Subject: Unmanned patrol vehicle for our storage depots

We guard several large open-air depots. Night rounds take too many people, so we want a driverless four-wheeled vehicle that drives the perimeter tracks, halts, and looks and listens for intruders. Our own vehicle workshop will build twelve a year.

A patrol lasts 12 hours, about half of it standing, and the next begins 30 minutes later. There is diesel and an ordinary 400 V supply at each depot. The vehicle should reach 32 km/h, climb a 20 % slope, and carry 135 kg of loose equipment. It must turn round in one sweep on a 10 m wide road.

It travels between depots on a trailer with a bed of 3.0 by 1.8 m, which may carry 1,600 kg, and it drives through doors 3.0 m high. It lives outdoors, in rain, dust and mud.

The long-range cameras have to look over a 2 m fence and show a walking person at 200 m, by day and night. We also issue a scanning radar: a ring 565 mm across with a 142 mm hole through its middle, to be mounted above the bodywork. Electrics must be 24 V, so that our trucks can start it.

Anyone standing at any corner must be able to stop it by hand, and we must be able to stop it by radio. A stop has to hold the vehicle on a slope and still the moving sensors.

We aim at 95,000 euros each, without radar, cameras and computers. The workshop machines, welds, cuts and folds sheet, bends tube and paints. Established suppliers do castings, forgings, plastic mouldings, gear cutting, springs, hydraulics and circuit boards.

Please send us a layout with your reasons.

# The design

### What the rounds demand

I set 1,425 kg ready to run. With payload that is 1,560 kg, or 15.3 kN.

- **Top speed:** 5 % rolling resistance and about 140 N of drag make 905 N; at 8.9 m/s that is 8 kW at the wheels.
- **Slope:** 15.3 × (0.20 + 0.05) = 3.8 kN, or 325 N m a wheel at 340 mm radius.
- **Landing:** about 80 kg a corner is unsprung. With even axle loads and the payload over the rear axle, a rear corner carries 344 kg. At 2.5 g its arm sees 8.4 kN.

### Choosing the layout

| Choice | Option | At the brief's limits | Result |
|---|---|---|---|
| Energy | Battery | 60 kWh for 12 h at 5 kW; refilling in 30 min takes 120 kW | Out |
| | Diesel | Refuelled in minutes | Taken |
| Transmission | Gearbox and shafts | Actuators for gears, clutch and brakes; shafts need the engine's place | Out |
| | Oil motor in each wheel | One electric pump control sets speed and direction; about 65 % efficient | Taken |
| Turning | Skid steering | About 700 N m a wheel on grippy ground, against 490 peak | Out |
| | Steered front wheels | 6.1 kN at the rod | Taken |
| Shell | Moulded panels | A mould for each, for 12 sets a year | Out |
| | Folded sheet | No tooling | Taken |
| High sensors | Lifting mast | Unneeded if a fixed one passes 3.0 m | Out |
| | Fixed hoop | 2.58 m with the camera tilted | Taken |

The engine lies lengthwise between the axles, with fuel on the left and oil and batteries on the right. Electronics sit under the hood; the payload tray is behind the radiator.

### Four wheels on one pump

A 30 kW engine turns a 46 cm³ pump at 3,000 rpm: 138 l/min, or about 125 after leakage. Four 115 cm³ motors at 250 rpm need 115 l/min and give 32 km/h on 680 mm tyres. At 250 bar and 90 % efficiency each gives 410 N m, against 325 on the slope.

The motors lie in parallel, so each wheel finds its own speed in a bend. A flow limiter in each branch stops a spinning wheel from taking all the oil. Each hub runs in two 32009 taper bearings, and the tyre's centre plane falls between them.

### Corners and steering

The cost aim decides that all four corners share wishbones, hub, spring and tie rod; the lower arm's main leg comes in two hands. At the rear the tie rod ends on a fixed lug and simply holds the wheel straight.

The spring's 224 N/mm act at about 0.4 of wheel travel, giving roughly 35 N/mm at the wheel. The damper acts on a 140 mm lever, so a landing loads it with 8.4 × 350 / 140 = 21 kN.

- **Lower leg:** 8.4 kN × 297 mm = 2.5 kN m. The 38.1 × 6.35 tube alone would reach about 375 MPa, above S355's yield. A strap under it brings this to about 275.
- **Tower beam:** 21 kN × 200 mm, with the horn's twist and the rear beam's screw holes counted, gives about 230 MPa.

Both figures are for one landing; the welds' fatigue under repeated bumps has yet to be worked out.

A steering cylinder of 50 bore and 25 rod gives 7.4 kN at 50 bar. Turning both tyres on the spot takes about 316 N m each at 0.7 friction. At full lock, where one lever shrinks to 82 mm, that needs 6.1 kN.

### Eyes above the fence

A turret on the deck carries close-range cameras and infrared lamps. Two tube hoops straddle it: its head sweeps about 375 mm from the pan axis, and the legs stand about 465 away. They carry the radar. A 139.7 mm mast passes through the radar's hole and holds the long-range pod.

All four pan and tilt axes use one drive, again for cost. A 0.6 N m motor through 100:1 at 70 % gives 42 N m. The heaviest steady need is the turret's tilt: allowing 20 kg at 100 mm, 20 N m. A crossed roller bearing carries the output, and an idler bearing supports the turret head's other side.

### Making twelve a year

| Pieces | Material | Process |
|---|---|---|
| Frame and cage | S355 tube, 50.8 square (tower beams 63.5 high), 7.94 wall | Sawn, drilled, welded |
| Wishbones | S355 tube | Sawn, coped, welded |
| Brackets, floors, tanks | S235 | Laser-cut, folded, welded |
| Guard, hoops | S235 tube and plate; guard feet and tow eyes S355 | Bent, laser-cut, welded |
| Hub housings; hub shafts | C45; 42CrMo4 | Turned; splines hobbed |
| Road springs | Spring steel | Coiled, shot-peened |
| Shell, doors, sensor housings | Aluminium 5052-H32 | Laser-cut, folded |
| Drive housings, mast | Aluminium 6061-T6 | Turned; sawn |
| Fenders | ASA sheet | Cut, hot-formed |

The frame's thick wall takes M8 threads directly, one diameter deep, so closed tubes need no nuts inside. Folding asks for flat facets and straight creases; hence the body's shape. In steel of equal thickness the shell would use up most of the 175 kg left under the trailer limit.

Engine, pumps, wheel motors, dampers, bearings, reducers, lamps and sensors are bought.

### Hoses, leads and stopping

At the steered wheels the lines are clamped ahead of the cylinder and bow past their ports, leaving slack for full lock with full suspension travel. Both pan axes pass power and data through slip rings.

Two stop buttons sit on the hood and two on the tail. They and the radio contact hold two relays. Opening either loop cuts fuel, pump control, brake release, sensor drives and the radar. The wheel brakes close by spring.

### Building and servicing

Frame first, then corners, manifold and power pack from above, side bays and electronics. The cage bolts on, the dressed shell drops over it, and guard, wheels and sensors follow.

The left door opens on the engine's oil filler, its fuel and oil filters and a panel to the belt. The radiator filler is under the rear cover, and the sump plug over a hole in the belly plate.

### Check against the brief

- **Trailer bed:** met; 2.67 × 1.59 m.
- **Mass, 1,600 kg:** met empty by estimate, 1,425. With the payload aboard, 1,560 is too close for an estimate to settle; to be weighed.
- **Doors, 3.0 m:** met; 2.58 m at worst tilt.
- **32 km/h:** not yet shown; to be tested. At 250 rpm only the full 680 mm tyre reaches it; a loaded tyre rolls a little smaller and falls just short. So the pump control allows 260 rpm, which takes 4 × 0.115 × 260 = 120 of the 125 l/min and covers a tyre rolling 4 % smaller. The 5 l/min left hang on an assumed leakage, to be worked out from the makers' curves.
- **20 % slope:** met by calculation; 410 N m a wheel against 325.
- **Payload, 135 kg:** met by weight, but missed for equipment that heat harms. The tray is reached only by taking six screws out of the rear cover, and it stands in warm cooling air; the brief makes no exception for such equipment. A bare exhaust pipe passes 45 mm beside the tray, and a shield must part the load from it; its height, air gap and fixing have to be worked out. A duct that lifts off with the cover must also lead the air past the tray. The rear grille offers it 0.09 m², against 0.20 at the radiator, so its section, its outlets and the fan's pressure have to be worked out together, and the heat at the tray and the engine's cooling be tested.
- **12 hours:** about 50 l usable, with some air left above the fuel, allows 4.2 l/h, or about 14 kW average. Constant top speed needs about 14, and half the patrol is spent standing. Met by calculation; to be tested.
- **30-minute turnround:** met by refuelling; 50 l in that time takes only 1.7 l/min.
- **Turning on 10 m:** met; about 8.3 m over the guard.
- **Driverless rounds:** scanners, satellite receiver and computer are fitted; the driving has to be tested.
- **Listening:** a microphone hangs under the radar; what it hears beside the running engine is to be tested.
- **Over a 2 m fence:** met; the lower lens is at 2.41 m.
- **Person at 200 m:** to be tested. The pan axes stop at ±170°, so cameras may miss a narrow sector astern; their travel must be opened to ±180°, which the slip rings allow.
- **Radar:** mounted and fits. Beacons and one whip aerial cover a little of its view, so they must be set lower.
- **24 V start:** met; socket in the bumper.
- **Stops:** provided at all corners and by radio; the brakes give 600 N m a wheel against 260 on the slope, holding there to be tested. The pan and tilt drives stop. On the supply of the pod's cameras the radar's antenna would keep turning inside its closed housing, so the radar draws its 60 W from the pod's stop rail instead. That adds 2.5 A to the stop relays' 15; they are rated at 30. The antenna's run-down is to be timed. The radar goes blind at every stop, but the cameras don't.
- **Rain, dust, mud:** gaskets and vent plugs fitted; to be tested.
- **Twelve a year:** not shown; the sheet and tube pieces need no moulds or dies of their own, but the hours for each vehicle must be set against the workshop's.
- **95,000 euros:** not costed; parts and labour must be priced before release. Shared corners, one sensor drive and untooled sheet serve it.

Other trade-offs: there is no anti-roll bar, so expect about 7° of roll per g. The front tyre clears its arch by only about 20 mm at full lock and bump; this has to be tried in mud, and the arch cut back if the tyre rubs. With the engine dead the brakes stay on, which hampers towing; a hand pump has to be added to release them.

The model that follows doesn't yet have the duct past the payload tray, the shield beside it, the brakes' hand pump, the wider pan travel or the lowered beacons and whip aerial; all of these changes must be made before release.

design.py (build123d, millimetres) builds the pieces and their assembly, and ends with product, the parts list, where each made piece names the folder of its shop programs. Its other words: bodies: what moves as one, the first standing still; joins: how the copies of a body hold; joints: a tree, each at 0 in the pose drawn; stops: copies that meet at the end of a range; loops: pins that close a linkage; couples: gears, screws, belts and cables; rolls: how it runs on the floor; springs: their two ends; cables: drawn only; order: each copy with the way it comes from, and how far; show: about six seconds of the product at work; along: threaded on before the wire is fixed; carries: the load of its use; yearly: how many are made in a year; spec: the ratings, loads, sizes and flows of such a product; drives: what moves each axis; tools: tool points with their payload; unit: two parts of one bought reducer or screw. Part 1 of 6:

FILE: design.py
"""Patrol vehicle: diesel-hydrostatic chassis, faceted body, sensor turret, and a hoop with radar and camera pod.

x runs to the vehicle's left, y to its rear, z up; the origin is on the ground midway between the axles.
"""

from functools import cache
from itertools import combinations
from math import acos, atan2, cos, degrees, hypot, radians, sin, sqrt, tan

from build123d import *


# Stock
THIN, SKIN, SHEET, PLATE, THICK, HEAVY = 1.9, 3.04, 4.76, 6.35, 9.53, 12.7
TUBE, TUBE_WALL, TUBE_CORNER, LIGHT_WALL = 50.8, 7.938, 9.5, 3.175
HALF = TUBE / 2
WELD_GAP, SEAM, RIVET_HOLE, FIT = 0.42, 3, 4.2, 0.04
GASKET_T, GASKET_GAP, LID_SPACER_D = 3, 2, 6
CLEAR = {3: 3.4, 4: 4.5, 5: 5.5, 6: 6.6, 8: 9, 10: 11, 12: 13, 16: 16.5, 22: 22.5}
PITCH = {3: 0.5, 4: 0.7, 5: 0.8, 6: 1, 8: 1.25, 10: 1.5, 12: 1.75, 16: 2, 20: 2.5}

# Wheels
AXLE_Y, WHEEL_X, TYRE_D, TYRE_W, TREAD_PITCHES = 805, 680, 680, 230, 32
HUB_Z = TYRE_D / 2
RIM_R, RIM_FLANGE_R, RIM_W, WHEEL_OFFSET, RIM_HOLES = 190, 208, 178, 52, 12
STUD_CIRCLE, HUB_PILOT, WHEEL_DISC = 114.3, 66, 6  # five studs M12 x 1.5

KINGPIN_X, PIVOT_X, BALL_SPAN, ARM_RISE, ARM_SWING = 580, 230, 260, 40, 12
LOWER_EYES, UPPER_EYES, LOWER_LEG, UPPER_LEG = (-310, 40), (-80, 130), 38.1, 31.75
EYE_D, EYE_L, BUSH_D, BUSH_L, BRACKET_GAP, BRACKET_W, PIVOT_HOLE, WASHER_T = 44.45, 56, 30, 60, 60.4, 44, 12.2, 2.5
CUP_D, CUP_H, BALL_JOINT_D, BALL_STAND, ROD_END_STAND = 47.625, 38, 36, 33, 24
BALL_CONE, ROD_CONE, CONE_TAPER = 20, 18, 1 / 10  # the studs' cones, at their wide end
BALL_THREAD, ROD_THREAD = (16, 21), (14, 15.5)  # their fine threads: diameter, and length beyond the lug
CARRIER_X, CARRIER_W, MOTOR_CIRCLE, MOTOR_PILOT = 638, 160, 160, 100
HUB_FACE = WHEEL_X + WHEEL_OFFSET - CARRIER_X
TAPER_BORE, TAPER_D, TAPER_W, TAPER_ZS = 45, 75, 20, (4, 44)  # ISO 355 bearing 32009
SPLINE_MODULE, SPLINE_TEETH, SPLINE_ANGLE, SPLINED, SPLINE_RUN_OUT = 1.5, 22, 20, (-76, -34), 7  # the wheel motor's involute spline
HUB_FLANGE_D, HUB_NUT_D, SEAL_SEAT, STUD_SEAT, FINE_PITCH = 146, 40, 55, 13, 1.5
STEER_ARM, ACKERMANN, STEER_STROKE, TIE_ROD_SHORT, TIE_ROD_FLATS = 140, 35, 70, 112, 25.4
DAMPER_U, DAMPER_V, DAMPER_TOP_X, DAMPER_SPACER_D = 135, -200, 395, 24
# 224 N/mm give 34 N/mm at the wheel: 1.7 Hz, and 7 degrees of roll per g
SPRING_D, SPRING_WIRE, SPRING_COILS, SPRING_SEAT, SPRING_HEAD, SPRING_PRELOAD = 96, 17, 7.5, 55, 62, 35

# Body
DECK_Z, DECK_X, SIDE_X, WAIST_Z, SILL_Z, DOOR_Z = 1170, 275, 780, 820, 250, 660
BAY_FRONT, BAY_REAR = -370, 430
NOSE, TAIL, LIP = (578, -1150, 845), (575, 1260, 845), 40
HATCH_X, HEADER, DOOR_HINGE_S, HINGE_RISE, SKIN_BEND = 258, 45, 192, 10, 4
FRONT_ARCH = dict(s=405, z=370, hem=665, ends=(665, 682), tip_width=105)  # 20 clear of the tyre at full lock and full bump
REAR_ARCH = dict(s=433, z=365, hem=605, ends=(665, 620), tip_width=200)
ARCH_R, ARCH_TOP, FLARE_R, FLANGE_R, FENDER_T = 448, 803, 452, 482, 4

# Frame: its lower rails kick up toward the nose
KICK, KINK_Y = 12, 715
RAIL_X, RAIL_Z, FRAME_FRONT, FRAME_REAR, BOX_Y = 170, 250, -1140, 1250, 560
TOP_RAIL_Z = RAIL_Z + BALL_SPAN
TOWER_Y, TOWER_Z, TOWER_X, TOWER_H, HORN_L = 990, 775, 440, 63.5, 120
CROSS_Z, POST_X, BEARER_X, FIREWALL_X, DECK_BEAM_X = RAIL_Z + TUBE, 745, 270, 320, 200
FLOOR_Z = CROSS_Z + HALF
ARCH_YS = (BAY_FRONT + HALF, BAY_REAR - HALF)
BEAM_L = BAY_REAR - BAY_FRONT - 2 * TUBE

# Power pack, tanks and electronics
ENGINE_Y, CRANK_Z, MOUNT_H, MOUNT_YS, BELL_D, BELL_CIRCLE, COUPLING_CIRCLE = -235, 490, 40, (-195, 200), 330, 305, 190
MOUNT_THREAD, BELL_BORE, BELL_DOWEL, BELL_DOWEL_HOLE, DOWEL_SLOT, COUPLING_D, FLYWHEEL_RIM = 12, 280, 10, 10.03, 1, 216, 5
PUMP_PILOT, PUMP_BOLTS, PUMP_L = 101.6, 146, 215  # SAE B two-bolt flange
AUX_PILOT, AUX_BOLTS = 82.55, 106.4  # SAE A two-bolt flange
BELT_Z, CRANK_PULLEY_R, ALTERNATOR_PULLEY_R, ALTERNATOR_AT, BELT_TAKE_UP = 522, 62, 30, (222, -175), 18
BELT_W, BELT_T, PULLEY_W = 21.4, 5, 25  # ISO 9981 profile PK, six ribs
RADIATOR_X, FAN_Z = 235, 770
EXHAUST_D, EXHAUST_WALL, EXHAUST_BEND, EXHAUST_X, EXHAUST_Z = 47.625, 1.6, 72, 285, 385
DOWN_PIPE_D, DOWN_PIPE_X, INTAKE_D, INTAKE_BEND, INTAKE_Y, INTAKE_Z = 44.45, -282, 58, 90, -225, 790  # turbocharger to silencer; air cleaner to turbocharger
MANIFOLD_Y, MANIFOLD_L, MANIFOLD_W, MANIFOLD_H = -521, 380, 76.2, 88.9
TANK_X, TANK_W, TANK_H, FUEL_TANK, OIL_TANK = 525, 310, 335, (-230, 560), (90, 260)
WIDE_HOSE, RETURN_HOSE = 32, 16  # bores: fuel filler and oil suction; oil return
BATTERY, BATTERY_YS = (306, 173, 225), (-222, -38)  # the largest size of BCI group 27
CASE, CASE_Y, ISOLATOR_H = (440, 380, 210), -745, 25
STOP_BOARD, BOARD_T = (130, 90), 1.6

# Brush guard
GUARD_Y, GUARD_X, GUARD_TOP, GUARD_MID, GUARD_LOW, GUARD_LOOP_X, GUARD_D = -1190, 675, 825, 665, 500, 485, 25.4
UPRIGHT_X, CAGE_Y, CAGE_ZS, CAGE_D, CAGE_R, GUARD_FOOT_Z = 135, -1348, (548, 635, 722), 19.05, 70, 345
GUARD_BOLT_ZS, BUMPER_BOLT_ZS, BUMPER_Z = (398, 465), (403, 443), 380

# Hoop and radar
HOOP_D, HOOP_WALL, HOOP_BEND, HOOP_X, HOOP_TOP, HOOP_S = 34.925, 3.175, 90, 478, 1808, 135
HOOP_FRONT_Y, HOOP_REAR_Y, HOOP_REAR_TOP_Y, OUTRIGGER_Z, OUTRIGGER_X = -25, 320, 115, 1690, 700
AXIS_Y, RADAR_D, RADAR_Z0, RADAR_Z1, MAST_D, MAST_BORE, BEACON_X = 45, 565, 1885, 2100, 139.7, 114.3, 363

# Turret and pod
TURRET_PAN_Z, TURRET_TILT_Z, HEAD_DIP = 1292, 1465, 5
PEDESTAL, NECK_X, NECK_Y, NECK_TOP = (-72, 150, -70, 150), 181, 80, 76
HEAD_X, HEAD_Y, HEAD_TOP_X, HEAD_TOP, HEAD_SHOULDER, HEAD_BOTTOM, HEAD_NOTCH, VISOR = 320, 170, 185, 205, 72, -88, -40, 55
WINDOW_X, WINDOW_Z, WINDOW, LAMP_X, LAMP_ZS = 86, 80, (130, 76), 262, (55, -38)
POD_PAN_Z, POD_TILT, POD_BASE, POD_BASE_H = 2165, (-172, 32, 267), (-255, 295, -70, 135), 82
CAMERA_BOX, POD_ARM_TOP = (292, 205, 178), 333

# Pan and tilt drive, from its output face down
DRIVE_D, DRIVE_PILOT, DRIVE_SEAT, DRIVE_CIRCLE, OUTPUT_D, OUTPUT_SPIGOT, OUTPUT_CIRCLE = 110, 88, -12, 97, 68, 26, 40
CROSS_BORE, CROSS_D, CROSS_TOP, CROSS_W = 50, 80, -21, 13  # crossed roller bearing 5013
SPLINE_D, SPLINE_TOP, SPLINE_W, SPLINE_CIRCLE, FLEX_CIRCLE, RATIO = 85, -48, 7, 77, 31, 100
GEAR_END, MOTOR_END, PLATE_END, WAVE_WASHER_H = -61, -93, -102, 1
ROTOR_BEARING_ZS, STATOR_D, STATOR_Z, STATOR_W, BRAKE_CIRCLE = (-68, -99), 76, -88, 16, 62
DRIVER_Z, DRIVER_D, DRIVER_BORE, DRIVER_CIRCLE, COVER_RISE, CABLE_TUBE_D, CABLE_BORE = -127, 100, 18, 78, 20, 14.287, 12.487
HUB_BORE, CODE_DISC_Z = 19, DRIVER_Z + 3  # the bore of the wave generator, the brake and the motor's code disc
COVER_END = DRIVER_Z - BOARD_T - COVER_RISE - 3

X, Y, Z = Vector(1, 0, 0), Vector(0, 1, 0), Vector(0, 0, 1)
HOME, FLIP = Location(), Rot(180, 0, 0)
CUT = Mode.SUBTRACT
CORNERS = {"front left": (1, 1), "front right": (-1, 1), "rear left": (1, -1), "rear right": (-1, -1)}


# ---------------------------------------------------------------- Places

def at(origin, z, x=None):
    """A place from its origin and axes."""
    return Location(Plane(Vector(origin), x_dir=None if x is None else Vector(x), z_dir=Vector(z)))


def spot(place, *point):
    """Where a point of that place lies."""
    return (place * Pos(*(point or (0, 0, 0)))).position


def way(place, direction=Z):
    """Where a direction of that place points."""
    return spot(place, *direction) - place.position


def mirrored(place, sx, sy=1, even="y"):
    """The same place on another side, for a piece that is symmetric along its axis 'even'."""
    origin, x, z = (Vector(v.X * sx, v.Y * sy, v.Z) for v in (place.position, way(place, X), way(place)))
    return at(origin, z * (sx * sy if even == "z" else 1), x * (sx * sy if even == "x" else 1))


def pair(*places, even="y"):
    """Left, then right."""
    return [mirrored(p, sx, 1, even) for sx in (1, -1) for p in places]


def four(*places, even="y"):
    """Places of the front left corner, on all four corners."""
    return [mirrored(p, sx, sy, even) for sx, sy in CORNERS.values() for p in places]


def ring(circle, count, start=0):
    """Points on a bolt circle."""
    return [(circle / 2 * cos(a := radians(start + 360 * k / count)), circle / 2 * sin(a)) for k in range(count)]


def grid(dx, dy, x=0, y=0):
    """The corners of a rectangle."""
    return [(x + sx * dx / 2, y + sy * dy / 2) for sy in (-1, 1) for sx in (-1, 1)]


def above(place, points, z=0):
    """Screws or nuts that bear on height z of a place from above."""
    return [place * Pos(x, y, z) for x, y in points]


def below(place, points, z=0):
    """Screws or nuts that bear on height z of a place from below."""
    return [place * Pos(x, y, z) * FLIP for x, y in points]


def behind(screws, grip):
    """The nuts of through bolts."""
    return [p * Pos(0, 0, -grip) * FLIP for p in screws]


def each(frames, places):
    """Every place in every frame."""
    return [frame * p for frame in frames for p in places]


# ---------------------------------------------------------------- Features

def outline(points, mode=Mode.ADD):
    """Adds a polygon to the open sketch; a third number rounds that corner."""
    with BuildSketch() as shape:
        Polygon(*[p[:2] for p in points], align=None)
        for u, v, radius in (p for p in points if len(p) > 2):
            fillet(shape.vertices().sort_by_distance((u, v, 0))[0], radius)
    add(shape.sketch, mode=mode)


def span(x0, x1, y0, y1, r=0):
    """A rectangle's outline, with round corners."""
    return [(x, y, r) if r else (x, y) for x, y in ((x0, y0), (x1, y0), (x1, y1), (x0, y1))]


def both_sides(points):
    """An outline that is symmetric about its second axis, from one half."""
    return [*points, *((-p[0], *p[1:]) for p in reversed(points))]


def pierce(points, d):
    """Holes in the open sketch."""
    with Locations(*points):
        Circle(d / 2, mode=CUT)


def prism(points, z0, z1, place=HOME, mode=Mode.ADD):
    """Extrudes an outline from z0 to z1 of a place."""
    with BuildSketch(Plane(place).offset(z0)) as section:
        outline(points)
    extrude(section.sketch, z1 - z0, dir=way(place), mode=mode)


def block(x0, x1, y0, y1, z0, z1, r=0, place=HOME, mode=Mode.ADD):
    prism(span(x0, x1, y0, y1, r), z0, z1, place, mode)


def disc(d, z0, z1, place=HOME, mode=Mode.ADD):
    with Locations(place * Pos(0, 0, (z0 + z1) / 2)):
        Cylinder(d / 2, abs(z1 - z0), mode=mode)


def turned(profile, place=HOME, mode=Mode.ADD):
    """Revolves a profile of (diameter, z) about z; a third number chamfers that corner."""
    points = []
    for k, (d, z, *edge) in enumerate(profile):
        corner = Vector(d / 2, z)
        near = [Vector(p[0] / 2, p[1]) for p in (profile[k - 1], profile[(k + 1) % len(profile)])]
        points += [corner + (p - corner).normalized() * edge[0] for p in near] if edge else [corner]
    with BuildSketch(Plane(place * Rot(90, 0, 0))) as section:
        Polygon(*points, align=None)
    revolve(section.sketch, Axis(place.position, way(place)), mode=mode)


def sleeve(outer, bore, z0, z1, edge=0):
    """A ring, with its edges chamfered."""
    turned([(d, z, edge) if edge else (d, z) for d, z in ((bore, z0), (outer, z0), (outer, z1), (bore, z1))])


def drill(screws, d, depth, frame=HOME):
    """Holes along screws, from under their heads; frame is where the open piece stands among them."""
    with Locations(*[frame.inverse() * p * Pos(0, 0, -depth / 2) for p in screws]):
        Cylinder(d / 2, depth, mode=CUT)


def tap(mouths, d, depth):
    """Blind threads, with the tap drill's hole three pitches deeper."""
    core, floor = d - PITCH[d], depth + 3 * PITCH[d]
    for mouth in mouths:
        turned([(0, 0), (d, 0), (d, -depth), (core, -depth), (core, -floor), (0, -floor - 0.3 * core)], mouth, CUT)


def countersink(screws, d, depth):
    """Holes for ISO 10642 screws."""
    head, hole = 2.24 * d, CLEAR[d]
    for screw in screws:
        turned([(0, 0), (head, 0), (hole, (hole - head) / 2), (hole, -depth), (0, -depth)], screw, CUT)


def hexagon(flats, z0, z1, place=HOME, mode=Mode.ADD):
    prism(ring(flats / cos(radians(30)), 6), z0, z1, place, mode)


def box_tube(z0, z1, w=TUBE, h=TUBE, wall=TUBE_WALL, corner=TUBE_CORNER, mitres=(0, 0)):
    """Square tube along z; a mitre moves its end by tan(mitre) times x."""
    with BuildSketch(Plane.XY.offset(z0 - w)) as section:
        RectangleRounded(w, h, corner)
        RectangleRounded(w - 2 * wall, h - 2 * wall, corner - wall, mode=CUT)
    extrude(section.sketch, z1 - z0 + 2 * w)
    for z, mitre, keep in ((z0, mitres[0], Keep.TOP), (z1, mitres[1], Keep.BOTTOM)):
        split(bisect_by=Plane((0, 0, z), z_dir=(-tan(radians(mitre)), 0, 1)), keep=keep)


def centre_line(points, radius):
    """The straights and bends of a tube through its corner points."""
    points, edges = [Vector(p) for p in points], []
    start = points[0]
    for before, corner, after in zip(points, points[1:], points[2:]):
        into, out = (corner - before).normalized(), (after - corner).normalized()
        setback = radius * tan(radians(into.get_angle(out)) / 2)
        if (corner - into * setback - start).length > 0.01:
            edges.append(Edge.make_line(start, corner - into * setback))
        start = corner + out * setback
        edges.append(Edge.make_tangent_arc(corner - into * setback, into, start))
    return [*edges, Edge.make_line(start, points[-1])]


def bent_tube(points, radius, d, wall):
    path = Wire(centre_line(points, radius))
    with BuildSketch(Plane(path @ 0, z_dir=path % 0)) as section:
        Circle(d / 2)
        Circle(d / 2 - wall, mode=CUT)
    sweep(section.sketch, path)


def strip(profile, a, b, place=HOME):
    """The facets of a bent strip: its profile in x and z, from y = a to b."""
    return [[spot(place, x, y, z) for (x, z), y in ((p, a), (q, a), (q, b), (p, b))] for p, q in zip(profile, profile[1:])]


def fold(facets, t, inside, radius=None):
    """Bent sheet from the facets of one face. The metal lies toward the point 'inside' of the first facet; facets bend where they share an edge."""
    radius = radius or round(1.3 * t)
    facets = [[Vector(p) for p in facet] for facet in facets]
    sides = lambda f: list(zip(f, f[1:] + f[:1]))
    normal = lambda f: sum((a.cross(b) for a, b in sides(f)), Vector()).normalized()
    if normal(facets[0]).dot(Vector(inside) - facets[0][0]) > 0:
        facets[0].reverse()
    bends = []
    for i, j in combinations(range(len(facets)), 2):
        for (a, b), (c, d) in ((p, q) for p in sides(facets[i]) for q in sides(facets[j])):
            along = (b - a).normalized()
            if max((p - a).cross(along).length for p in (c, d)) < 1e-4 and 0 < ((c + d) / 2 - a).dot(along) < (b - a).length:
                if (d - c).dot(along) > 0:
                    facets[j].reverse()
                bends.append((i, j, a, along))
                break
    normals, zones = [normal(f) for f in facets], []
    for i, j, a, along in bends:
        inward = {i: normals[i].cross(along), j: along.cross(normals[j])}
        convex = inward[j].dot(normals[i]) < 0
        face_radius = radius + t * convex
        setback = face_radius * tan(radians(normals[i].get_angle(normals[j])) / 2)
        for k, u in inward.items():
            depth, kept = lambda p: (p - a).dot(u) - setback, []
            for p, q in sides(facets[k]):
                kept += [p] * (depth(p) >= 0)
                kept += [p + (q - p) * (depth(p) / (depth(p) - depth(q)))] if depth(p) * depth(q) < 0 else []
            facets[k] = kept
        zones.append((inward, setback, face_radius, convex))
    solids = [Solid.extrude(Face(Wire.make_polygon(f)), -n * t) for f, n in zip(facets, normals)]
    for (i, j, a, along), (inward, setback, face_radius, convex) in zip(bends, zones):
        ends = [[(p - a).dot(along) for p in facets[k] if abs((p - a).dot(u) - setback) < 1e-4] for k, u in inward.items()]
        p, q = (a + inward[i] * setback + along * s for s in (max(map(min, ends)), min(map(max, ends))))
        centre = p + normals[i] * (-face_radius if convex else face_radius)
        cut = Face(Wire.make_polygon([p, q, q - normals[i] * t, p - normals[i] * t]))
        solids.append(Solid.revolve(cut, normals[i].get_angle(normals[j]), Axis(centre, normals[i].cross(normals[j]))))
    add(solids[0].fuse(*solids[1:], tol=1e-4))


# ---------------------------------------------------------------- Standard fasteners

HEX = {5: (8, 3.5, 4.7, 6.3), 6: (10, 4, 5.2, 7), 8: (13, 5.3, 6.8, 9.2), 10: (16, 6.4, 8.4, 11.4), 12: (18, 7.5, 10.8, 14.4), 16: (24, 10, 14.8, 19.6)}  # flats, head, nut, lock nut
SOCKET = {3: (5.5, 2.5), 4: (7, 3), 5: (8.5, 4), 6: (10, 5), 8: (13, 6), 10: (16, 8), 12: (18, 10)}  # head, key
BUTTON = {4: (7.6, 2.2, 2.5), 5: (9.5, 2.75, 3), 6: (10.5, 3.3, 4), 8: (14, 4.4, 5)}  # head, height, key


@cache
def make_bolt(d, length):
    with BuildPart() as bolt:
        hexagon(HEX[d][0], 0, HEX[d][1])
        disc(d, -length, 0)
    return bolt.part


@cache
def make_cap_screw(d, length):
    head, key = SOCKET[d]
    with BuildPart() as screw:
        turned([(0, -length), (d, -length), (d, 0), (head, 0), (head, d, d / 10), (0, d)])
        hexagon(key, 0.45 * d, d, mode=CUT)
    return screw.part


@cache
def make_button_screw(d, length):
    head, height, key = BUTTON[d]
    with BuildPart() as screw:
        turned([(0, -length), (d, -length), (d, 0), (head, 0), (head, 0.15 * height), (0.85 * head, 0.55 * height), (0.5 * head, height), (0, height)])
        hexagon(key, 0.35 * height, height, mode=CUT)
    return screw.part


@cache
def make_sunk_screw(d, length):
    with BuildPart() as screw:
        turned([(0, -length), (d, -length), (d, -0.62 * d), (2.24 * d, 0), (0, 0)])
        hexagon(0.6 * d, -0.4 * d, 0, mode=CUT)
    return screw.part


@cache
def make_lock_nut(d):
    flats, _, height, top = HEX[d]
    with BuildPart() as nut:
        hexagon(flats, 0, height)
        disc(0.9 * flats, height, top)
        disc(d, 0, top, mode=CUT)
    return nut.part


@cache
def make_thin_nut(d=16, flats=24, height=8):
    with BuildPart() as nut:
        hexagon(flats, 0, height)
        disc(d, 0, height, mode=CUT)
    return nut.part


@cache
def make_rivet(grip):
    with BuildPart() as rivet:
        head = [(0, 2.4), (3.6, 1.9), (6, 0.9), (7, 0), (4, 0)]
        turned(head + [(d, -grip - z) for d, z in reversed(head)])
    return rivet.part


@cache
def make_standoff(length):
    with BuildPart() as standoff:
        hexagon(5.5, 0, length)
        disc(3, -6, 0)
        disc(3, length - 7, length, mode=CUT)
    return standoff.part


# ---------------------------------------------------------------- Body shell

def slope(y0, tip):
    """The hood or the rear slope: x across, y down the slope, z out of the skin."""
    down = Vector(0, tip[1] - y0, tip[2] - DECK_Z).normalized()
    across = X if tip[1] > 0 else -X
    return at((0, y0, DECK_Z), across.cross(down), across)


def skirt(y0, tip):
    """The upright face over a left wheel: x from the door toward the tip, y up."""
    along = Vector(tip[0] - SIDE_X, tip[1] - y0, 0).normalized()
    return at((SIDE_X, y0, 0), along.cross(Z), along)


HOOD, BACK = slope(BAY_FRONT, NOSE), slope(BAY_REAR, TAIL)
SHOULDER = at((DECK_X, 0, DECK_Z), (DECK_Z - WAIST_Z, 0, SIDE_X - DECK_X), (SIDE_X - DECK_X, 0, WAIST_Z - DECK_Z))  # x down the slope
ENDS = {"front": (BAY_FRONT, NOSE, HOOD, FRONT_ARCH, -1), "rear": (BAY_REAR, TAIL, BACK, REAR_ARCH, 1)}
SKIRTS = {"front": skirt(BAY_FRONT, NOSE), "rear": skirt(BAY_REAR, TAIL)}
REAR_FACET_X = (Vector(SIDE_X, BAY_REAR, WAIST_Z) - Vector(DECK_X, BAY_REAR, DECK_Z)).normalized()
REAR_FACET = at((DECK_X, BAY_REAR, DECK_Z), REAR_FACET_X.cross(Vector(TAIL) - Vector(DECK_X, BAY_REAR, DECK_Z)), REAR_FACET_X)
NOSE_PANEL, TAIL_PANEL = at((0, FRAME_FRONT - SKIN, 0), -Y, X), at((0, FRAME_REAR + SKIN, 0), Y, -X)  # outer faces, y up


def on_skirt(end, s, z, out=0):
    """A place on the outside of a left skirt."""
    outward = way(SKIRTS[end]) * ENDS[end][4]
    return at(spot(SKIRTS[end], s, z, 0) + outward * out, outward, way(SKIRTS[end], X))


HATCH_HINGES = [HOOD * Pos(x, HEADER + SEAM / 2) for x in (-205, 205)]
DOOR_HINGES = pair(*[SHOULDER * Pos(DOOR_HINGE_S + SEAM / 2, y) * Rot(0, 0, -90) for y in (BAY_FRONT + 42, BAY_REAR - 42)], even="x")
HINGES = HATCH_HINGES + DOOR_HINGES
HINGE_HOLES = grid(30, 44)
HINGE_SCREWS = each(HINGES, below(HOME, HINGE_HOLES, -SKIN))
HATCH_LATCH = HOOD * Pos(-345, 560) * Rot(0, 0, -90)
DOOR_LATCHES = pair(at((SIDE_X, 180, 748), X, -Y), even="x")
STOP_BUTTONS = pair(HOOD * Pos(-412, 735)) + pair(BACK * Pos(440, 785))
MARKERS = {"front": pair(on_skirt("front", 735, 810)), "rear": pair(on_skirt("rear", 790, 806))}
BRAKE_LAMP = Pos(0, BAY_REAR - 85, DECK_Z)
DECK_GLANDS = [Pos(x, 290, DECK_Z) for x in (140, -140)]
FILLER = SHOULDER * Pos(94, -175)
POST_FOOT = REAR_FACET * Pos(272, 178)
POST_FEET, POST_FOOT_HOLES, AERIAL_HOLE = pair(POST_FOOT), [(0, -24), (0, 24)], (20, 0)
POST_RIVETS = each(POST_FEET, above(HOME, POST_FOOT_HOLES, PLATE))
GRILLES = {"hood": (HOOD * Pos(0, 265), 440, 245), "rear": (BACK * Pos(0, 240), 430, 205), "side": (mirrored(REAR_FACET * Pos(330, 82), -1), 300, 100)}
GRILLE_LAND = 18
GRILLE_RIVETS = {name: above(place, grid(w + GRILLE_LAND, h - 40)) for name, (place, w, h) in GRILLES.items()}
LEDGE_W, LEDGE_FROM, LEDGE_TO = 40, 130, 780
COVER_SCREWS = above(BACK, [(sx * (HATCH_X - 12), y) for sx in (1, -1) for y in (160, 455, 750)])
MAST_FOOT = SHOULDER * Pos(HOOP_S, (HOOP_FRONT_Y + HOOP_REAR_Y) / 2)
MAST_FOOT_HOLES = [(x, y) for x in (-37, 37) for y in (-190, -65, 65, 190)]
MAST_SCREWS = pair(*above(MAST_FOOT, MAST_FOOT_HOLES, SHEET + PLATE))
PEDESTAL_HOLES = [(PEDESTAL[0] + 6 + 70 * k, y) for k in range(4) for y in (PEDESTAL[2] - 14, PEDESTAL[3] + 14)]
SERVICE_HOLE, SERVICE_HOLE_D, DECK_STACK = (95, 50), 14, SHEET + SKIN + THICK
PEDESTAL_SCREWS = above(Pos(0, AXIS_Y, DECK_Z), PEDESTAL_HOLES, SHEET)
BULKHEADS = [at((0, y, 0), -Y, X) for y in (BAY_FRONT - SKIN / 2, BAY_REAR + SKIN / 2)]


def on_posts(zs, out):
    return pair(*[at((POST_X, y0 + s * out, z), Y * s) for y0, _, _, _, s in ENDS.values() for z in zs])


BULKHEAD_SCREWS, SIDE_PANEL_SCREWS = on_posts((730,), SKIN), on_posts((400, 600), 2 * SKIN)
PANEL_HOLES = [(x, TOP_RAIL_Z) for x in (-95, 95)]
PANEL_SCREWS = each((NOSE_PANEL, TAIL_PANEL), above(HOME, PANEL_HOLES))
HEADLAMPS, AMBER_LAMPS, FOG_LAMPS, RANGERS = (pair(NOSE_PANEL * Pos(x, z)) for x, z in ((445, 745), (385, 580), (215, 585), (255, 735)))
TAIL_LAMPS, SPEAKERS = (pair(TAIL_PANEL * Pos(x, z)) for x, z in ((430, 731), (200, 590)))
SCANNER_Z, SCANNER_HOLES, SCANNER_DEPTH = 680, grid(120, 70), 165
SCANNER_BAY = (95, 545, 760, 105)  # half width, bottom, top, depth
SCANNERS = [NOSE_PANEL * Pos(0, SCANNER_Z), TAIL_PANEL * Pos(0, SCANNER_Z, -SCANNER_BAY[3])]
SCANNER_SCREWS = each(SCANNERS, below(HOME, SCANNER_HOLES, -SKIN))


def fender_screws(end):
    arch, r = ENDS[end][3], (FLARE_R + FENDER_T + FLANGE_R) / 2
    return [on_skirt(end, arch["s"] + r * sin(radians(a)), arch["z"] + r * cos(radians(a)), FENDER_T) for a in (-42, -26, 26, 44)]


def vent(name, frame=HOME):
    """Cuts a grille's opening and rivet holes."""
    place, w, h = GRILLES[name]
    block(-w / 2, w / 2, -h / 2, h / 2, -SKIN, 0, 25, frame.inverse() * place, CUT)
    drill(GRILLE_RIVETS[name], RIVET_HOLE, SKIN, frame)


def make_deck():
    half = [(spot(SHOULDER, DOOR_HINGE_S, 0, 0).X, spot(SHOULDER, DOOR_HINGE_S, 0, 0).Z), (DECK_X, DECK_Z)]
    left, top, right = strip(both_sides(half), BAY_FRONT, BAY_REAR)
    headers = [[spot(place, x, y, 0) for x, y in span(WELD_GAP - HATCH_X, HATCH_X - WELD_GAP, 0, HEADER)] for place in (HOOD, BACK)]
    with BuildPart() as deck:
        fold([top, left, right, *headers], SKIN, (0, 0, 0), SKIN_BEND)
        drill([Pos(0, AXIS_Y, DECK_Z)], DRIVE_D + 10, SKIN)
        drill(above(Pos(0, AXIS_Y, DECK_Z), [SERVICE_HOLE]), SERVICE_HOLE_D, SKIN)
        drill([FILLER], 52, SKIN)
        drill([BRAKE_LAMP, *DECK_GLANDS], CLEAR[16], SKIN)
        drill(MAST_SCREWS + PEDESTAL_SCREWS, CLEAR[8], 20)
        drill(HINGE_SCREWS, CLEAR[6], SKIN)
    return deck.part


def wing(end, side):
    """A corner of the body in one sheet: the strip beside the hatch with its lip, the corner facet and the skirt."""
    y0, tip, _, arch, s = ENDS[end]
    y0 += s * WELD_GAP
    peak, waist, tip = Vector(DECK_X, y0 - s * WELD_GAP, DECK_Z), Vector(SIDE_X, y0 - s * WELD_GAP, WAIST_Z), Vector(tip)
    near_peak, near_waist = (p + (tip - p) * (WELD_GAP / abs(tip.Y - p.Y)) for p in (peak, waist))
    seam, lip_end = Vector(HATCH_X, tip.Y, tip.Z), tip - X * (SKIN + 1)
    facets = [[near_peak, near_waist, tip],
              [(HATCH_X, y0, near_peak.Z), near_peak, tip, seam],
              [near_waist, (near_waist.X, y0, DOOR_Z), (tip.X, tip.Y, arch["hem"]), tip],
              [seam, lip_end, lip_end - Z * LIP, seam - Z * LIP]]
    with BuildPart() as sheet:
        fold(facets, SKIN, (0, 0, 0), SKIN_BEND)
        with BuildSketch(Plane(SKIRTS[end])):
            with Locations((arch["s"], arch["z"])):
                Circle(ARCH_R)
            outline(span(-ARCH_R, 3 * ARCH_R, 0, ARCH_TOP), Mode.INTERSECT)
        extrude(amount=2 * SKIN, both=True, mode=CUT)
        drill(STOP_BUTTONS, CLEAR[22], SKIN)
        drill(MARKERS[end], CLEAR[16], SKIN)
        drill(fender_screws(end), CLEAR[6], FENDER_T + SKIN)
        if end == "rear":
            drill(POST_RIVETS, RIVET_HOLE, PLATE + SKIN)
            drill([POST_FOOT * Pos(*AERIAL_HOLE)], 9, SKIN)
        if side < 0:
            mirror(about=Plane.YZ, mode=Mode.REPLACE)
        if (end, side) == ("front", 1):
            drill([HATCH_LATCH], CLEAR[22], SKIN)
        if (end, side) == ("rear", -1):
            vent("side")
    return sheet.part


def make_front_left_wing():
    return wing("front", 1)


def make_front_right_wing():
    return wing("front", -1)


def make_rear_left_wing():
    return wing("rear", 1)


def make_rear_right_wing():
    return wing("rear", -1)


def lid(end):
    """Folds the middle panel of a slope, with its lip."""
    _, tip, place, _, _ = ENDS[end]
    w = HATCH_X - SEAM
    top, edge = spot(place, 0, HEADER + SEAM, 0), Vector(0, *tip[1:])
    fold([[p - X * w, p + X * w, q + X * w, q - X * w] for p, q in ((top, edge), (edge, edge - Z * LIP))], SKIN, (0, 0, 0), SKIN_BEND)


def make_hatch():
    with BuildPart() as hatch:
        lid("front")
        vent("hood")
        drill(HINGE_SCREWS, CLEAR[6], SKIN)
    return hatch.part


def make_rear_cover():
    with BuildPart() as cover:
        lid("rear")
        vent("rear")
        block(-228, 228, 490, 730, -SKIN, 0, 20, BACK, CUT)
        drill(COVER_SCREWS, CLEAR[5], SKIN)
    return cover.part


def door(side):
    top = spot(SHOULDER, DOOR_HINGE_S + SEAM, 0, 0)
    with BuildPart() as sheet:
        fold(strip([(side * top.X, top.Z), (side * SIDE_X, WAIST_Z), (side * SIDE_X, DOOR_Z)], BAY_FRONT + SEAM, BAY_REAR - SEAM), SKIN, (0, 0, 0), SKIN_BEND)
        drill(HINGE_SCREWS, CLEAR[6], SKIN)
        drill(DOOR_LATCHES, CLEAR[22], SKIN)
    return sheet.part


def make_left_door():
    return door(1)


def make_right_door():
    return door(-1)


SIDE_PANELS = pair(at((SIDE_X, (BAY_FRONT + BAY_REAR) / 2, SILL_Z), Z, X))


def make_side_panel():
    y = (BAY_REAR - BAY_FRONT) / 2 + 2 * SKIN
    with BuildPart() as panel:
        fold([[(0, a, z) for a, z in span(-y, y, 0, DOOR_Z - SEAM - SILL_Z)],
              *([(x, a, z) for x, z in span(-55, 0, 0, 380)] for a in (-y, y))], SKIN, (-1, 0, 0), SKIN_BEND)
        drill(SIDE_PANEL_SCREWS, CLEAR[8], SKIN, SIDE_PANELS[0])
    return panel.part


def make_bulkhead():
    """The wall of a wheel well."""
    inner, outer = (spot(SHOULDER, s, 0, -SKIN - 0.48) for s in (50, 603))
    with BuildPart() as wall:
        with BuildSketch():
            outline([(inner.X, SILL_Z), (772, SILL_Z), (772, DOOR_Z), (775.5, DOOR_Z + 4), (775.5, 812), (outer.X, outer.Z), (inner.X, inner.Z)])
            pierce([(POST_X, p.position.Z) for p in SIDE_PANEL_SCREWS[:2] + BULKHEAD_SCREWS[:1]], CLEAR[8])
        extrude(amount=SKIN / 2, both=True)
    return wall.part


LINER_X, LINER_FOOT, LINER_REACH, LINER_HOLE = 320, 600, 955, (600, 900)
LINERS = pair(at((LINER_X, 0, 0), X, Y), even="z")


def liner(end):
    """The inner wall of a wheel well, up under the corner facet and the slope."""
    y0, tip, place, _, s = ENDS[end]
    x = LINER_X + SKIN / 2
    under = lambda y: DECK_Z + (tip[2] - DECK_Z) * (y - y0) / (tip[1] - y0) - SKIN / way(place).Z
    crease = y0 + (tip[1] - y0) * (x - DECK_X) / (tip[0] - DECK_X)
    eave = DECK_Z + (WAIST_Z - DECK_Z) * (x - DECK_X) / (SIDE_X - DECK_X) - 5
    with BuildPart() as wall:
        with BuildSketch():
            outline([(y0 + s * SKIN, LINER_FOOT), (s * LINER_REACH, LINER_FOOT, 30), (s * LINER_REACH, under(s * LINER_REACH)), (crease + s * 40, under(crease + s * 40)), (crease, under(crease) - 2), (y0 + s * SKIN, eave)])
            if end == "rear":
                pierce([LINER_HOLE], 20)
            else:
                outline(span(-LINER_REACH - 20, -845, 870, DECK_Z, 10), CUT)  # clears the hatch's latch
        extrude(amount=SKIN / 2, both=True)
    return wall.part


def make_front_liner():
    return liner("front")


def make_rear_liner():
    return liner("rear")


def end_panel(tip, hem, low_x):
    x = tip[0] - 1.45
    outline(both_sides([(low_x, 485, 30), (low_x, hem, 20), (x, hem), (x, 832), (x - 12, 840)]))
    pierce(PANEL_HOLES, CLEAR[8])


def make_nose_panel():
    with BuildPart() as panel:
        with BuildSketch(Plane.XY.offset(-SKIN)):
            end_panel(NOSE, 665, 450)
            pierce([(0, SCANNER_Z)], 20)
        extrude(amount=SKIN)
        drill(HEADLAMPS + AMBER_LAMPS + FOG_LAMPS + RANGERS, CLEAR[16], SKIN, NOSE_PANEL)
        drill(SCANNER_SCREWS, CLEAR[6], SKIN, NOSE_PANEL)
    return panel.part


def make_tail_panel():
    x, bottom, top, _ = SCANNER_BAY
    with BuildPart() as panel:
        with BuildSketch(Plane.XY.offset(-SKIN)):
            end_panel(TAIL, 625, 520)
            outline(span(-x, x, bottom, top), CUT)
        extrude(amount=SKIN)
        drill(TAIL_LAMPS + SPEAKERS, CLEAR[16], SKIN, TAIL_PANEL)
    return panel.part


def make_scanner_bay():
    x, bottom, top, depth = SCANNER_BAY
    with BuildPart() as bay:
        fold(strip(both_sides([(x, depth - SKIN), (x, 0)]), bottom - SCANNER_Z, top - SCANNER_Z), SKIN, (2 * x, 0, 0), SKIN_BEND)
        drill(above(HOME, SCANNER_HOLES), CLEAR[6], SKIN)
        drill([HOME], 20, SKIN)
    return bay.part


# The ledges and the keeper under hatch and rear cover
LEDGES = pair(HOOD * Pos(-HATCH_X, 0, -SKIN), even="x")


def make_ledge():
    with BuildPart() as ledge:
        block(-LEDGE_W / 2, LEDGE_W / 2, LEDGE_FROM, LEDGE_TO, -SHEET, 0, 3)
    return ledge.part


def make_cover_ledge():
    with BuildPart() as ledge:
        block(-LEDGE_W / 2, LEDGE_W / 2, LEDGE_FROM, LEDGE_TO, -PLATE / 2, PLATE / 2, 3)
        drill(COVER_SCREWS, 5, 12, COVER_LEDGES[0])
    return ledge.part


COVER_LEDGES = pair(BACK * Pos(HATCH_X, 0, -SKIN - PLATE / 2), even="z")
PAWL_Z, PAWL_T = -26, 4
PAWL_SCREW = Pos(0, 0, PAWL_Z - PAWL_T) * FLIP
KEEPER = HATCH_LATCH * Pos(0, 112, -SKIN) * Rot(0, 0, 90)


def make_keeper():
    drop = PAWL_Z - PAWL_T - 0.1
    with BuildPart() as keeper:
        fold(strip([(55, -SKIN), (28, -SKIN), (28, drop), (0, drop)], -18, 18), SKIN, (40, 0, 0), SKIN_BEND)
    return keeper.part


def grille(name):
    """Diamond mesh under an opening."""
    _, w, h = GRILLES[name]
    pitch = 27
    cells = [(i * pitch / 2, j * pitch / 2) for i in range(-w // pitch, w // pitch + 1) for j in range(-h // pitch, h // pitch + 1)
             if (i + j) % 2 == 0 and abs(i) * pitch < w - 16 and abs(j) * pitch < h - 12]
    with BuildPart() as mesh:
        with BuildSketch(Plane.XY.offset(-SKIN - THIN)):
            RectangleRounded(w + 2 * GRILLE_LAND, h + 2 * GRILLE_LAND, 12)
            pierce(grid(w + GRILLE_LAND, h - 40), RIVET_HOLE)
        extrude(amount=THIN)
        cell = Solid.extrude(Face(Wire.make_polygon([(u, v, 0) for u, v in ring(pitch - 4.5, 4)])), (0, 0, -2 * SKIN))
        add(mesh.part.cut(*[Pos(u, v) * cell for u, v in cells]), mode=Mode.REPLACE, clean=False)
    return mesh.part


def make_hood_grille():
    return grille("hood")


def make_rear_grille():
    return grille("rear")


def make_side_grille():
    return grille("side")


def mast_pad(side):
    with BuildPart() as pad:
        block(22, DOOR_HINGE_S - 4, BAY_FRONT + 72, BAY_REAR - 72, 0, SHEET, 8, SHOULDER)
        drill(MAST_SCREWS, CLEAR[8], 20)
        if side > 0:
            drill([FILLER * Pos(0, 0, SHEET)], 52, SHEET)
        else:
            mirror(about=Plane.YZ, mode=Mode.REPLACE)
    return pad.part


def make_left_mast_pad():
    return mast_pad(1)


def make_right_mast_pad():
    return mast_pad(-1)


def arch_angles(end):
    """Where a fender begins and ends, in degrees from the top of its arch."""
    arch = ENDS[end][3]
    return [s * degrees(acos((z - arch["z"]) / FLARE_R)) for s, z in zip((-1, 1), arch["ends"])]


FENDERS = {end: SKIRTS[end] * Pos(ENDS[end][3]["s"], ENDS[end][3]["z"]) for end in ENDS}
FENDER_FLANGES = {end: pair(FENDERS[end] * Pos(0, 0, ENDS[end][4] * FENDER_T / 2), even="z") for end in ENDS}


def fender_flange(end):
    a, b = arch_angles(end)
    with BuildPart() as flange:
        with BuildSketch():
            Circle(FLANGE_R)
            Circle(FLARE_R + FENDER_T + 0.1, mode=CUT)
            outline([(0, 0), *((2 * FLANGE_R * sin(radians(v)), 2 * FLANGE_R * cos(radians(v))) for v in (a, 0, b))], Mode.INTERSECT)
        extrude(amount=FENDER_T / 2, both=True)
        drill(fender_screws(end), CLEAR[6], FENDER_T, FENDER_FLANGES[end][0])
    return flange.part


def make_front_fender_flange():
    return fender_flange("front")


def make_rear_fender_flange():
    return fender_flange("rear")


def flare(end, side):
    """A strip bent hot round the arch, widening from the door toward its tip."""
    arch, out = ENDS[end][3], ENDS[end][4] * side
    a, b = arch_angles(end)
    x0, x1 = (FLARE_R * sin(radians(v)) for v in (a, b))
    widest = min(x0 + 4 * (arch["tip_width"] - 12), x1)
    with BuildPart() as fender:
        with BuildLine(mode=Mode.PRIVATE) as arc:
            CenterArc((0, 0), FLARE_R, 90 - b, b - a)
        band = Face.extrude(arc.edge(), (0, 0, out * arch["tip_width"]))
        with BuildSketch(Plane.XZ, mode=Mode.PRIVATE) as plan:
            outline([(x0 - 4, 0), (x1 + 4, 0), (x1 + 4, out * arch["tip_width"]), (widest, out * arch["tip_width"], 200 if widest < x1 - 50 else 1), (x0 - 4, out * 11)])
        band = (band & extrude(plan.sketch, 2 * FLARE_R, both=True, mode=Mode.PRIVATE)).faces()[0]
        thicken(band, FENDER_T if band.normal_at().Y > 0 else -FENDER_T)
    return fender.part


def make_front_left_flare():
    return flare("front", 1)


def make_front_right_flare():
    return flare("front", -1)


def make_rear_left_flare():
    return flare("rear", 1)


def make_rear_right_flare():
    return flare("rear", -1)


# ---------------------------------------------------------------- Body fittings

def make_fixed_leaf():
    with BuildPart() as leaf:
        block(-25, 25, -32, -9, 0, 8, 4)
        for x in (-25, 13):
            prism([(-12, 0), (-2, 2), (0, HINGE_RISE), (-12, 8)], x, x + 12, at((0, 0, 0), X, Y))
            disc(15, x, x + 12, at((0, 0, HINGE_RISE), X))
        disc(7, -25, 25, at((0, 0, HINGE_RISE), X))
        drill(below(HOME, HINGE_HOLES[:2]), 6, 8)
    return leaf.part


def make_moving_leaf():
    with BuildPart() as leaf:
        block(-25, 25, 12, 32, 0, 8, 4)
        prism([(14, 0), (2, 2), (0, HINGE_RISE), (14, 8)], -12.8, 12.8, at((0, 0, 0), X, Y))
        disc(15, -12.8, 12.8, at((0, 0, HINGE_RISE), X))
        disc(7.05, -13, 13, at((0, 0, HINGE_RISE), X), CUT)
        drill(below(HOME, HINGE_HOLES[2:]), 6, 8)
    return leaf.part


@cache
def make_latch_cup():
    with BuildPart() as cup:
        block(-50, 50, -28, 28, 0, 9, 6)
        disc(22, -18, 0)
        block(-43, 43, -22, 22, 3, 9, 4, mode=CUT)
        disc(10.1, -18, 3, mode=CUT)
    return cup.part


@cache
def make_latch_handle():
    with BuildPart() as handle:
        disc(18, 3.1, 12)
        block(-34, 34, -6, 6, 9.5, 16, 5)
        disc(10, PAWL_Z, 3.1)
        disc(20, PAWL_Z, -18.1)
        block(-4, 4, -4, 4, PAWL_Z - PAWL_T, PAWL_Z)
        drill([PAWL_SCREW], 6, 14)
    return handle.part


def latch_pawl(reach, tip):
    """Sits on the handle's square; tip is the height of its nose, which has lead-ins along both sides."""
    with BuildPart() as pawl:
        profile = [(-12, PAWL_Z - PAWL_T), (45, PAWL_Z - PAWL_T), (75, tip - PAWL_T), (reach, tip - PAWL_T), (reach, tip), (73, tip), (43, PAWL_Z), (-12, PAWL_Z)]
        prism(profile, -10, 10, at((0, 0, 0), X, Y))
        block(-4.05, 4.05, -4.05, 4.05, PAWL_Z - PAWL_T, PAWL_Z, mode=CUT)
        for s in (1, -1):
            for z, lead_in in ((tip, -1.5), (tip - PAWL_T, 1.5)):
                prism([(s * 4, z), (s * 10, z), (s * 10, z + lead_in)], -reach, -78, Rot(90, 0, 0), CUT)
    return pawl.part


def make_hatch_pawl():
    return latch_pawl(128, PAWL_Z)


def make_door_pawl():
    return latch_pawl(108, -SKIN - 0.1)


def make_stop_button():
    with BuildPart() as switch:
        turned([(0, -48), (21, -48), (21, -16), (22, -16), (22, 0), (40, 0), (40, 8), (30, 14), (30, 24), (14.1, 24), (14.1, 20), (18, 20), (18, 8), (0, 8)])
    return switch.part


def make_stop_mushroom():
    with BuildPart() as head:
        turned([(0, 14), (17.8, 14), (17.8, 20), (14, 20), (14, 32), (58, 32), (60, 39), (50, 46), (28, 50), (0, 51)])
    return head.part


STEM_L = 18


def stem():
    """The hollow M16 stem by which a lamp or sensor is fixed, and through which its lead passes."""
    disc(16, -STEM_L, 0)
    disc(11, -STEM_L, -4, mode=CUT)


def box_lamp(w, h, depth, corner, flutes, screwed=False):
    """A seam runs between the housing and the fluted lens."""
    blend = min(corner, depth) / 2
    field = w / 2 - blend - (14 if screwed else 4)
    with BuildPart() as lamp:
        block(-w / 2, w / 2, -h / 2, h / 2, 0, depth, corner)
        fillet(lamp.faces().sort_by(Axis.Z)[-1].edges(), blend)
        with BuildSketch(Plane.XY.offset(0.4 * depth)):
            RectangleRounded(w, h, corner)
            RectangleRounded(w - 2, h - 2, corner - 1, mode=CUT)
        extrude(amount=1.2, mode=CUT)
        with BuildSketch(Plane.XY.offset(depth)):
            with GridLocations(2 * field / (flutes - 1), 0, flutes, 1):
                Rectangle(2, h - 2 * blend - 6)
        extrude(amount=-0.8, mode=CUT)
        for x in (-field - 8, field + 8) * screwed:
            disc(7, depth, depth + 1.5, Pos(x, 0))
            block(x - 0.5, x + 0.5, -3.5, 3.5, depth + 0.5, depth + 1.5, mode=CUT)
        stem()
    return lamp.part


def round_lamp(d, depth):
    with BuildPart() as lamp:
        turned([(0, 0), (d, 0), (d, depth / 2), (d - 8, depth / 2), (d - 14, 0.8 * depth), (d / 2, depth), (0, depth)])
        stem()
    return lamp.part

def make_headlamp():
    return box_lamp(135, 92, 26, 12, 11)


def make_fog_lamp():
    return box_lamp(115, 70, 45, 16, 9)


@cache
def make_marker():
    return box_lamp(108, 40, 20, 8, 7, screwed=True)


def make_brake_lamp():
    return box_lamp(150, 36, 52, 10, 11)


@cache
def make_round_lamp():
    return round_lamp(108, 28)


def make_beacon():
    with BuildPart() as beacon:
        turned([(0, 0), (54, 0), (54, 26), (48, 26), (48, 92, 6), (0, 92)])
        stem()
    return beacon.part


def make_ranger():
    with BuildPart() as sensor:
        block(-48, 48, -45, 45, 0, 14, 8)
        for x, y in ((-20, 8), (22, -8)):
            turned([(0, 14), (38, 14), (38, 34, 2), (28, 34), (26, 28), (0, 28)], Pos(x, y))
        stem()
    return sensor.part


def make_speaker():
    with BuildPart() as horn:
        turned([(0, 0), (110, 0), (132, 30), (132, 38), (112, 38), (60, 10), (44, 10), (30, 30), (0, 32)])
        stem()
    return horn.part


def make_scanner():
    """Laser scanner: electronics above, the mirror's window below, on a round foot."""
    up = at((0, 0, SCANNER_DEPTH - 75), Y)
    with BuildPart() as scanner:
        block(-78, 78, -55, 55, 0, SCANNER_DEPTH - 10, 8)
        block(-78, 78, -128, -55, 0, 70, 6)
        turned([(0, -128), (156, -128), (156, -116), (112, -116), (136, -55), (0, -55)], up)
        drill(below(HOME, SCANNER_HOLES), 6, 12)
    return scanner.part


def make_grommet(hole, wall):
    """Sits in a sheet that lies under z = 0."""
    bore, lip = hole - 4, hole + 1.8
    with BuildPart() as grommet:
        turned([(bore, 1.5), (lip + 2, 1.5, 0.5), (lip + 2, 0), (hole, 0), (hole, -wall), (lip, -wall), (hole - 1, -wall - 2), (bore, -wall - 2)])
    return grommet.part


def make_gland():
    with BuildPart() as gland:
        hexagon(24, 0, 6)
        turned([(0, -STEM_L), (16, -STEM_L), (16, 6), (22, 6), (22, 20), (16, 26), (0, 26)])
        disc(11, -STEM_L, 26, mode=CUT)
    return gland.part


def make_filler():
    with BuildPart() as filler:
        turned([(28, -45), (WIDE_HOSE, -45), (WIDE_HOSE, -24), (50, -20), (50, 0), (135, 0), (135, 6), (122, 13), (104, 13), (98, 4), (38, 4), (38, -14), (28, -20)])
    return filler.part


def make_filler_cap():
    with BuildPart() as cap:
        turned([(0, -8), (38, -8), (38, 4), (92, 4), (92, 9, 2), (0, 9)])
        block(-32, 32, -5, 5, 9, 14, 3)
    return cap.part


POST_D, POST_PITCH, POST_THREAD = 15.875, 25.4 / 11, 20  # 5/8-11 UNC survey thread
POST_LEAN = way(REAR_FACET).get_angle(Z)
POST_PLACES = [at(spot(foot, 0, 0, PLATE), Z, Vector(way(foot).X, way(foot).Y, 0)) for foot in POST_FEET]
POST_LENGTHS = (200, 60)


def make_post_foot():
    with BuildPart() as foot:
        with BuildSketch():
            outline([(-18, -34, 8), (32, -34, 8), (32, 34, 8), (-18, 34, 8)])
            pierce(POST_FOOT_HOLES, RIVET_HOLE)
            pierce([AERIAL_HOLE], 9)
        extrude(amount=PLATE)
    return foot.part


def antenna_post(length):
    with BuildPart() as post:
        turned([(0, -POST_D), (POST_D, -POST_D), (POST_D, length, 1.5), (0, length)])
        split(bisect_by=Plane((0, 0, 0), z_dir=(tan(radians(POST_LEAN)), 0, 1)))
    return post.part


def make_long_post():
    return antenna_post(POST_LENGTHS[0])


def make_short_post():
    return antenna_post(POST_LENGTHS[1])


def make_disc_antenna():
    with BuildPart() as antenna:
        turned([(POST_D, -16), (30, -16), (40, 0), (100, 6), (156, 20), (156, 27), (110, 36), (0, 41), (0, 0), (POST_D, 0)])
    return antenna.part


def make_rear_whip():
    with BuildPart() as whip:
        turned([(POST_D, -16), (32, -16), (32, 40), (27, 48), (27, 330, 5), (0, 330), (0, 0), (POST_D, 0)])
    return whip.part


# ---------------------------------------------------------------- Brush guard and bumper

UPRIGHT_OUT, UPRIGHT_IN = UPRIGHT_X + PLATE / 2, UPRIGHT_X - PLATE / 2
GUARD_BACK = FRAME_FRONT - HEAVY
CAGE_X = UPRIGHT_IN - CAGE_D / 2
TOW_BAR_AT, TOW_BAR_X = (-1180, 372), 200
GUARD_RAIL = [(x, 0, z) for x, z in both_sides([(UPRIGHT_OUT, GUARD_MID), (GUARD_X, GUARD_MID), (GUARD_X, GUARD_TOP)])]
GUARD_LOOP = [(UPRIGHT_OUT, 0, GUARD_LOW), (GUARD_LOOP_X, 0, GUARD_LOW), (GUARD_LOOP_X, 0, GUARD_MID - 6)]
CAGE_BOW = [(x, y, 0) for x, y in both_sides([(CAGE_X, GUARD_BACK - 8), (CAGE_X, CAGE_Y)])]
GUARD_BENDS = {"rail": (GUARD_TOP - GUARD_MID) / 2, "loop": 65, "bow": CAGE_R}
GUARD_WALL = 1.9
GUARD_BOLTS = pair(*[at((RAIL_X, GUARD_BACK, z), -Y) for z in GUARD_BOLT_ZS])
BUMPER_BOLTS = pair(*[at((RAIL_X, FRAME_REAR + SHEET, z), Y) for z in BUMPER_BOLT_ZS])
LAMP_BARS = pair(*[Pos(x, GUARD_Y, GUARD_MID + GUARD_D / 2) for x in (440, 475, 510, 545)])


def make_guard_rail():
    with BuildPart() as rail:
        bent_tube(GUARD_RAIL, GUARD_BENDS["rail"], GUARD_D, GUARD_WALL)
    return rail.part


def make_guard_loop():
    with BuildPart() as loop:
        bent_tube(GUARD_LOOP, GUARD_BENDS["loop"], GUARD_D, GUARD_WALL)
        disc(GUARD_D, -GUARD_D, GUARD_D, at((GUARD_LOOP_X, 0, GUARD_MID), X), CUT)
    return loop.part


def make_cage_bow():
    with BuildPart() as bow:
        bent_tube(CAGE_BOW, CAGE_R, CAGE_D, GUARD_WALL)
    return bow.part


def make_cage_band():
    low = CAGE_ZS[1] + CAGE_D / 2
    profile = both_sides([(CAGE_X + THIN / 2, GUARD_Y - 18), (CAGE_X + THIN / 2, CAGE_Y - THIN / 2)])
    with BuildPart() as band:
        fold(strip(profile, -(CAGE_ZS[2] - CAGE_D / 2), -low, Rot(-90, 0, 0)), THIN, (0, GUARD_Y, low), CAGE_R - THIN / 2)
    return band.part


def make_scanner_hood():
    """Slopes from the top rail down to the upper bow, on which its sides stand."""
    x, foot = CAGE_X + THIN / 2, CAGE_ZS[2] + CAGE_D / 2
    back, front = Vector(0, GUARD_Y - 16, 815), Vector(0, CAGE_Y - 6, foot + 7)
    knee = back + (front - back) * 0.62
    with BuildPart() as hood:
        fold([[back + X * x, knee + X * x, front + X * (x - 42), front - X * (x - 42), knee - X * x, back - X * x],
              *([back + X * s, knee + X * s, (s, knee.Y, foot), (s, back.Y, foot)] for s in (x, -x))], THIN, (0, GUARD_Y, 0), 2)
    return hood.part


def make_upright():
    front = GUARD_Y - 16
    with BuildPart() as plate:
        with BuildSketch():
            outline([(GUARD_BACK, GUARD_FOOT_Z), (GUARD_BACK, 785), (GUARD_Y + 16, GUARD_TOP - 6), (front, GUARD_TOP - 6), (front, GUARD_FOOT_Z, 20)])
            pierce([(GUARD_Y, GUARD_TOP), TOW_BAR_AT], GUARD_D + 0.4)
        extrude(amount=PLATE / 2, both=True)
    return plate.part


def make_guard_foot():
    with BuildPart() as foot:
        with BuildSketch():
            outline(span(UPRIGHT_IN - 8, TOW_BAR_X + 14, GUARD_FOOT_Z, 480, 6))
            pierce([(RAIL_X, z) for z in GUARD_BOLT_ZS], CLEAR[12])
        extrude(amount=HEAVY / 2, both=True)
    return foot.part


def make_tow_bar():
    with BuildPart() as bar:
        disc(GUARD_D, -TOW_BAR_X - HEAVY, TOW_BAR_X + HEAVY)
    return bar.part


def make_tow_eye():
    """Stands on the guard's foot, beside both bolts, and takes the end of the bar."""
    y, z = TOW_BAR_AT
    with BuildPart() as eye:
        with BuildSketch():
            outline([(GUARD_BACK, GUARD_FOOT_Z), (GUARD_BACK, GUARD_BOLT_ZS[1]), (GUARD_BACK - 8, GUARD_BOLT_ZS[1]), (y - 8, z + 27, 20), (y - 66, z + 27, 25), (y - 66, GUARD_FOOT_Z, 25)])
            pierce([TOW_BAR_AT], GUARD_D + 0.4)
            pierce([(y - 39, z)], 24)
        extrude(amount=HEAVY / 2, both=True)
    return eye.part


def make_lamp_bar():
    with BuildPart() as bar:
        disc(PLATE, 0, GUARD_TOP - GUARD_MID - GUARD_D)
    return bar.part


BUMPER, BUMPER_X, BUMPER_H, BUMPER_DEPTH = at((0, FRAME_REAR, BUMPER_Z), Y, Z), 466, 180, 45
BUMPER_RIBS = [BUMPER * at((0, y, 0), Y, X) for y in (-BUMPER_X + 8, -110, 110, BUMPER_X - 8)]


def make_bumper():
    with BuildPart() as channel:
        fold(strip(both_sides([(BUMPER_H / 2, BUMPER_DEPTH), (BUMPER_H / 2, 0)]), -BUMPER_X, BUMPER_X), SHEET, (0, 0, 20))
        for y in (-330, 330):
            block(-45, 45, y - 100, y + 100, 0, SHEET, 12, mode=CUT)
        drill(BUMPER_BOLTS, CLEAR[12], SHEET, BUMPER)
        drill([Pos(0, 0, SHEET)], CLEAR[16], SHEET)
    return channel.part


def make_bumper_rib():
    x = BUMPER_H / 2 - SHEET - 0.2
    with BuildPart() as rib:
        prism(both_sides([(x - 8, -SHEET), (x, -SHEET - 8), (x, 4 - BUMPER_DEPTH)]), -SHEET / 2, SHEET / 2)
    return rib.part


def make_service_socket():
    return round_lamp(76, 36)


# ---------------------------------------------------------------- Pan and tilt drive

MOUNT_HOLES, CAP_HOLES, CASE_HOLES = ring(DRIVE_CIRCLE, 6), ring(DRIVE_CIRCLE, 3, 30), ring(DRIVE_CIRCLE, 3, 90)
OUTPUT_HOLES, DOWEL_AT, DOWEL_HOLE, DOWEL_SEAT = ring(OUTPUT_CIRCLE, 6), (0, 28), 4.2, 3.98
FLEX_HOLES, SPLINE_HOLES = ring(FLEX_CIRCLE, 9, 30), ring(SPLINE_CIRCLE, 6, 15)
BRAKE_HOLES, DRIVER_HOLES = ring(BRAKE_CIRCLE, 3, 90), ring(DRIVER_CIRCLE, 3, 30)
CROSS_BOTTOM, SPLINE_BOTTOM = CROSS_TOP - CROSS_W, SPLINE_TOP - SPLINE_W
CAP_BOTTOM, FLEX_TOP, WALL_TOP = CROSS_TOP + 2, CROSS_BOTTOM - 4, DRIVE_SEAT + THICK
CAP_GAP, FLEX_BORE, FLEX_PILOT_END = 0.3, 20, FLEX_TOP - 2.5
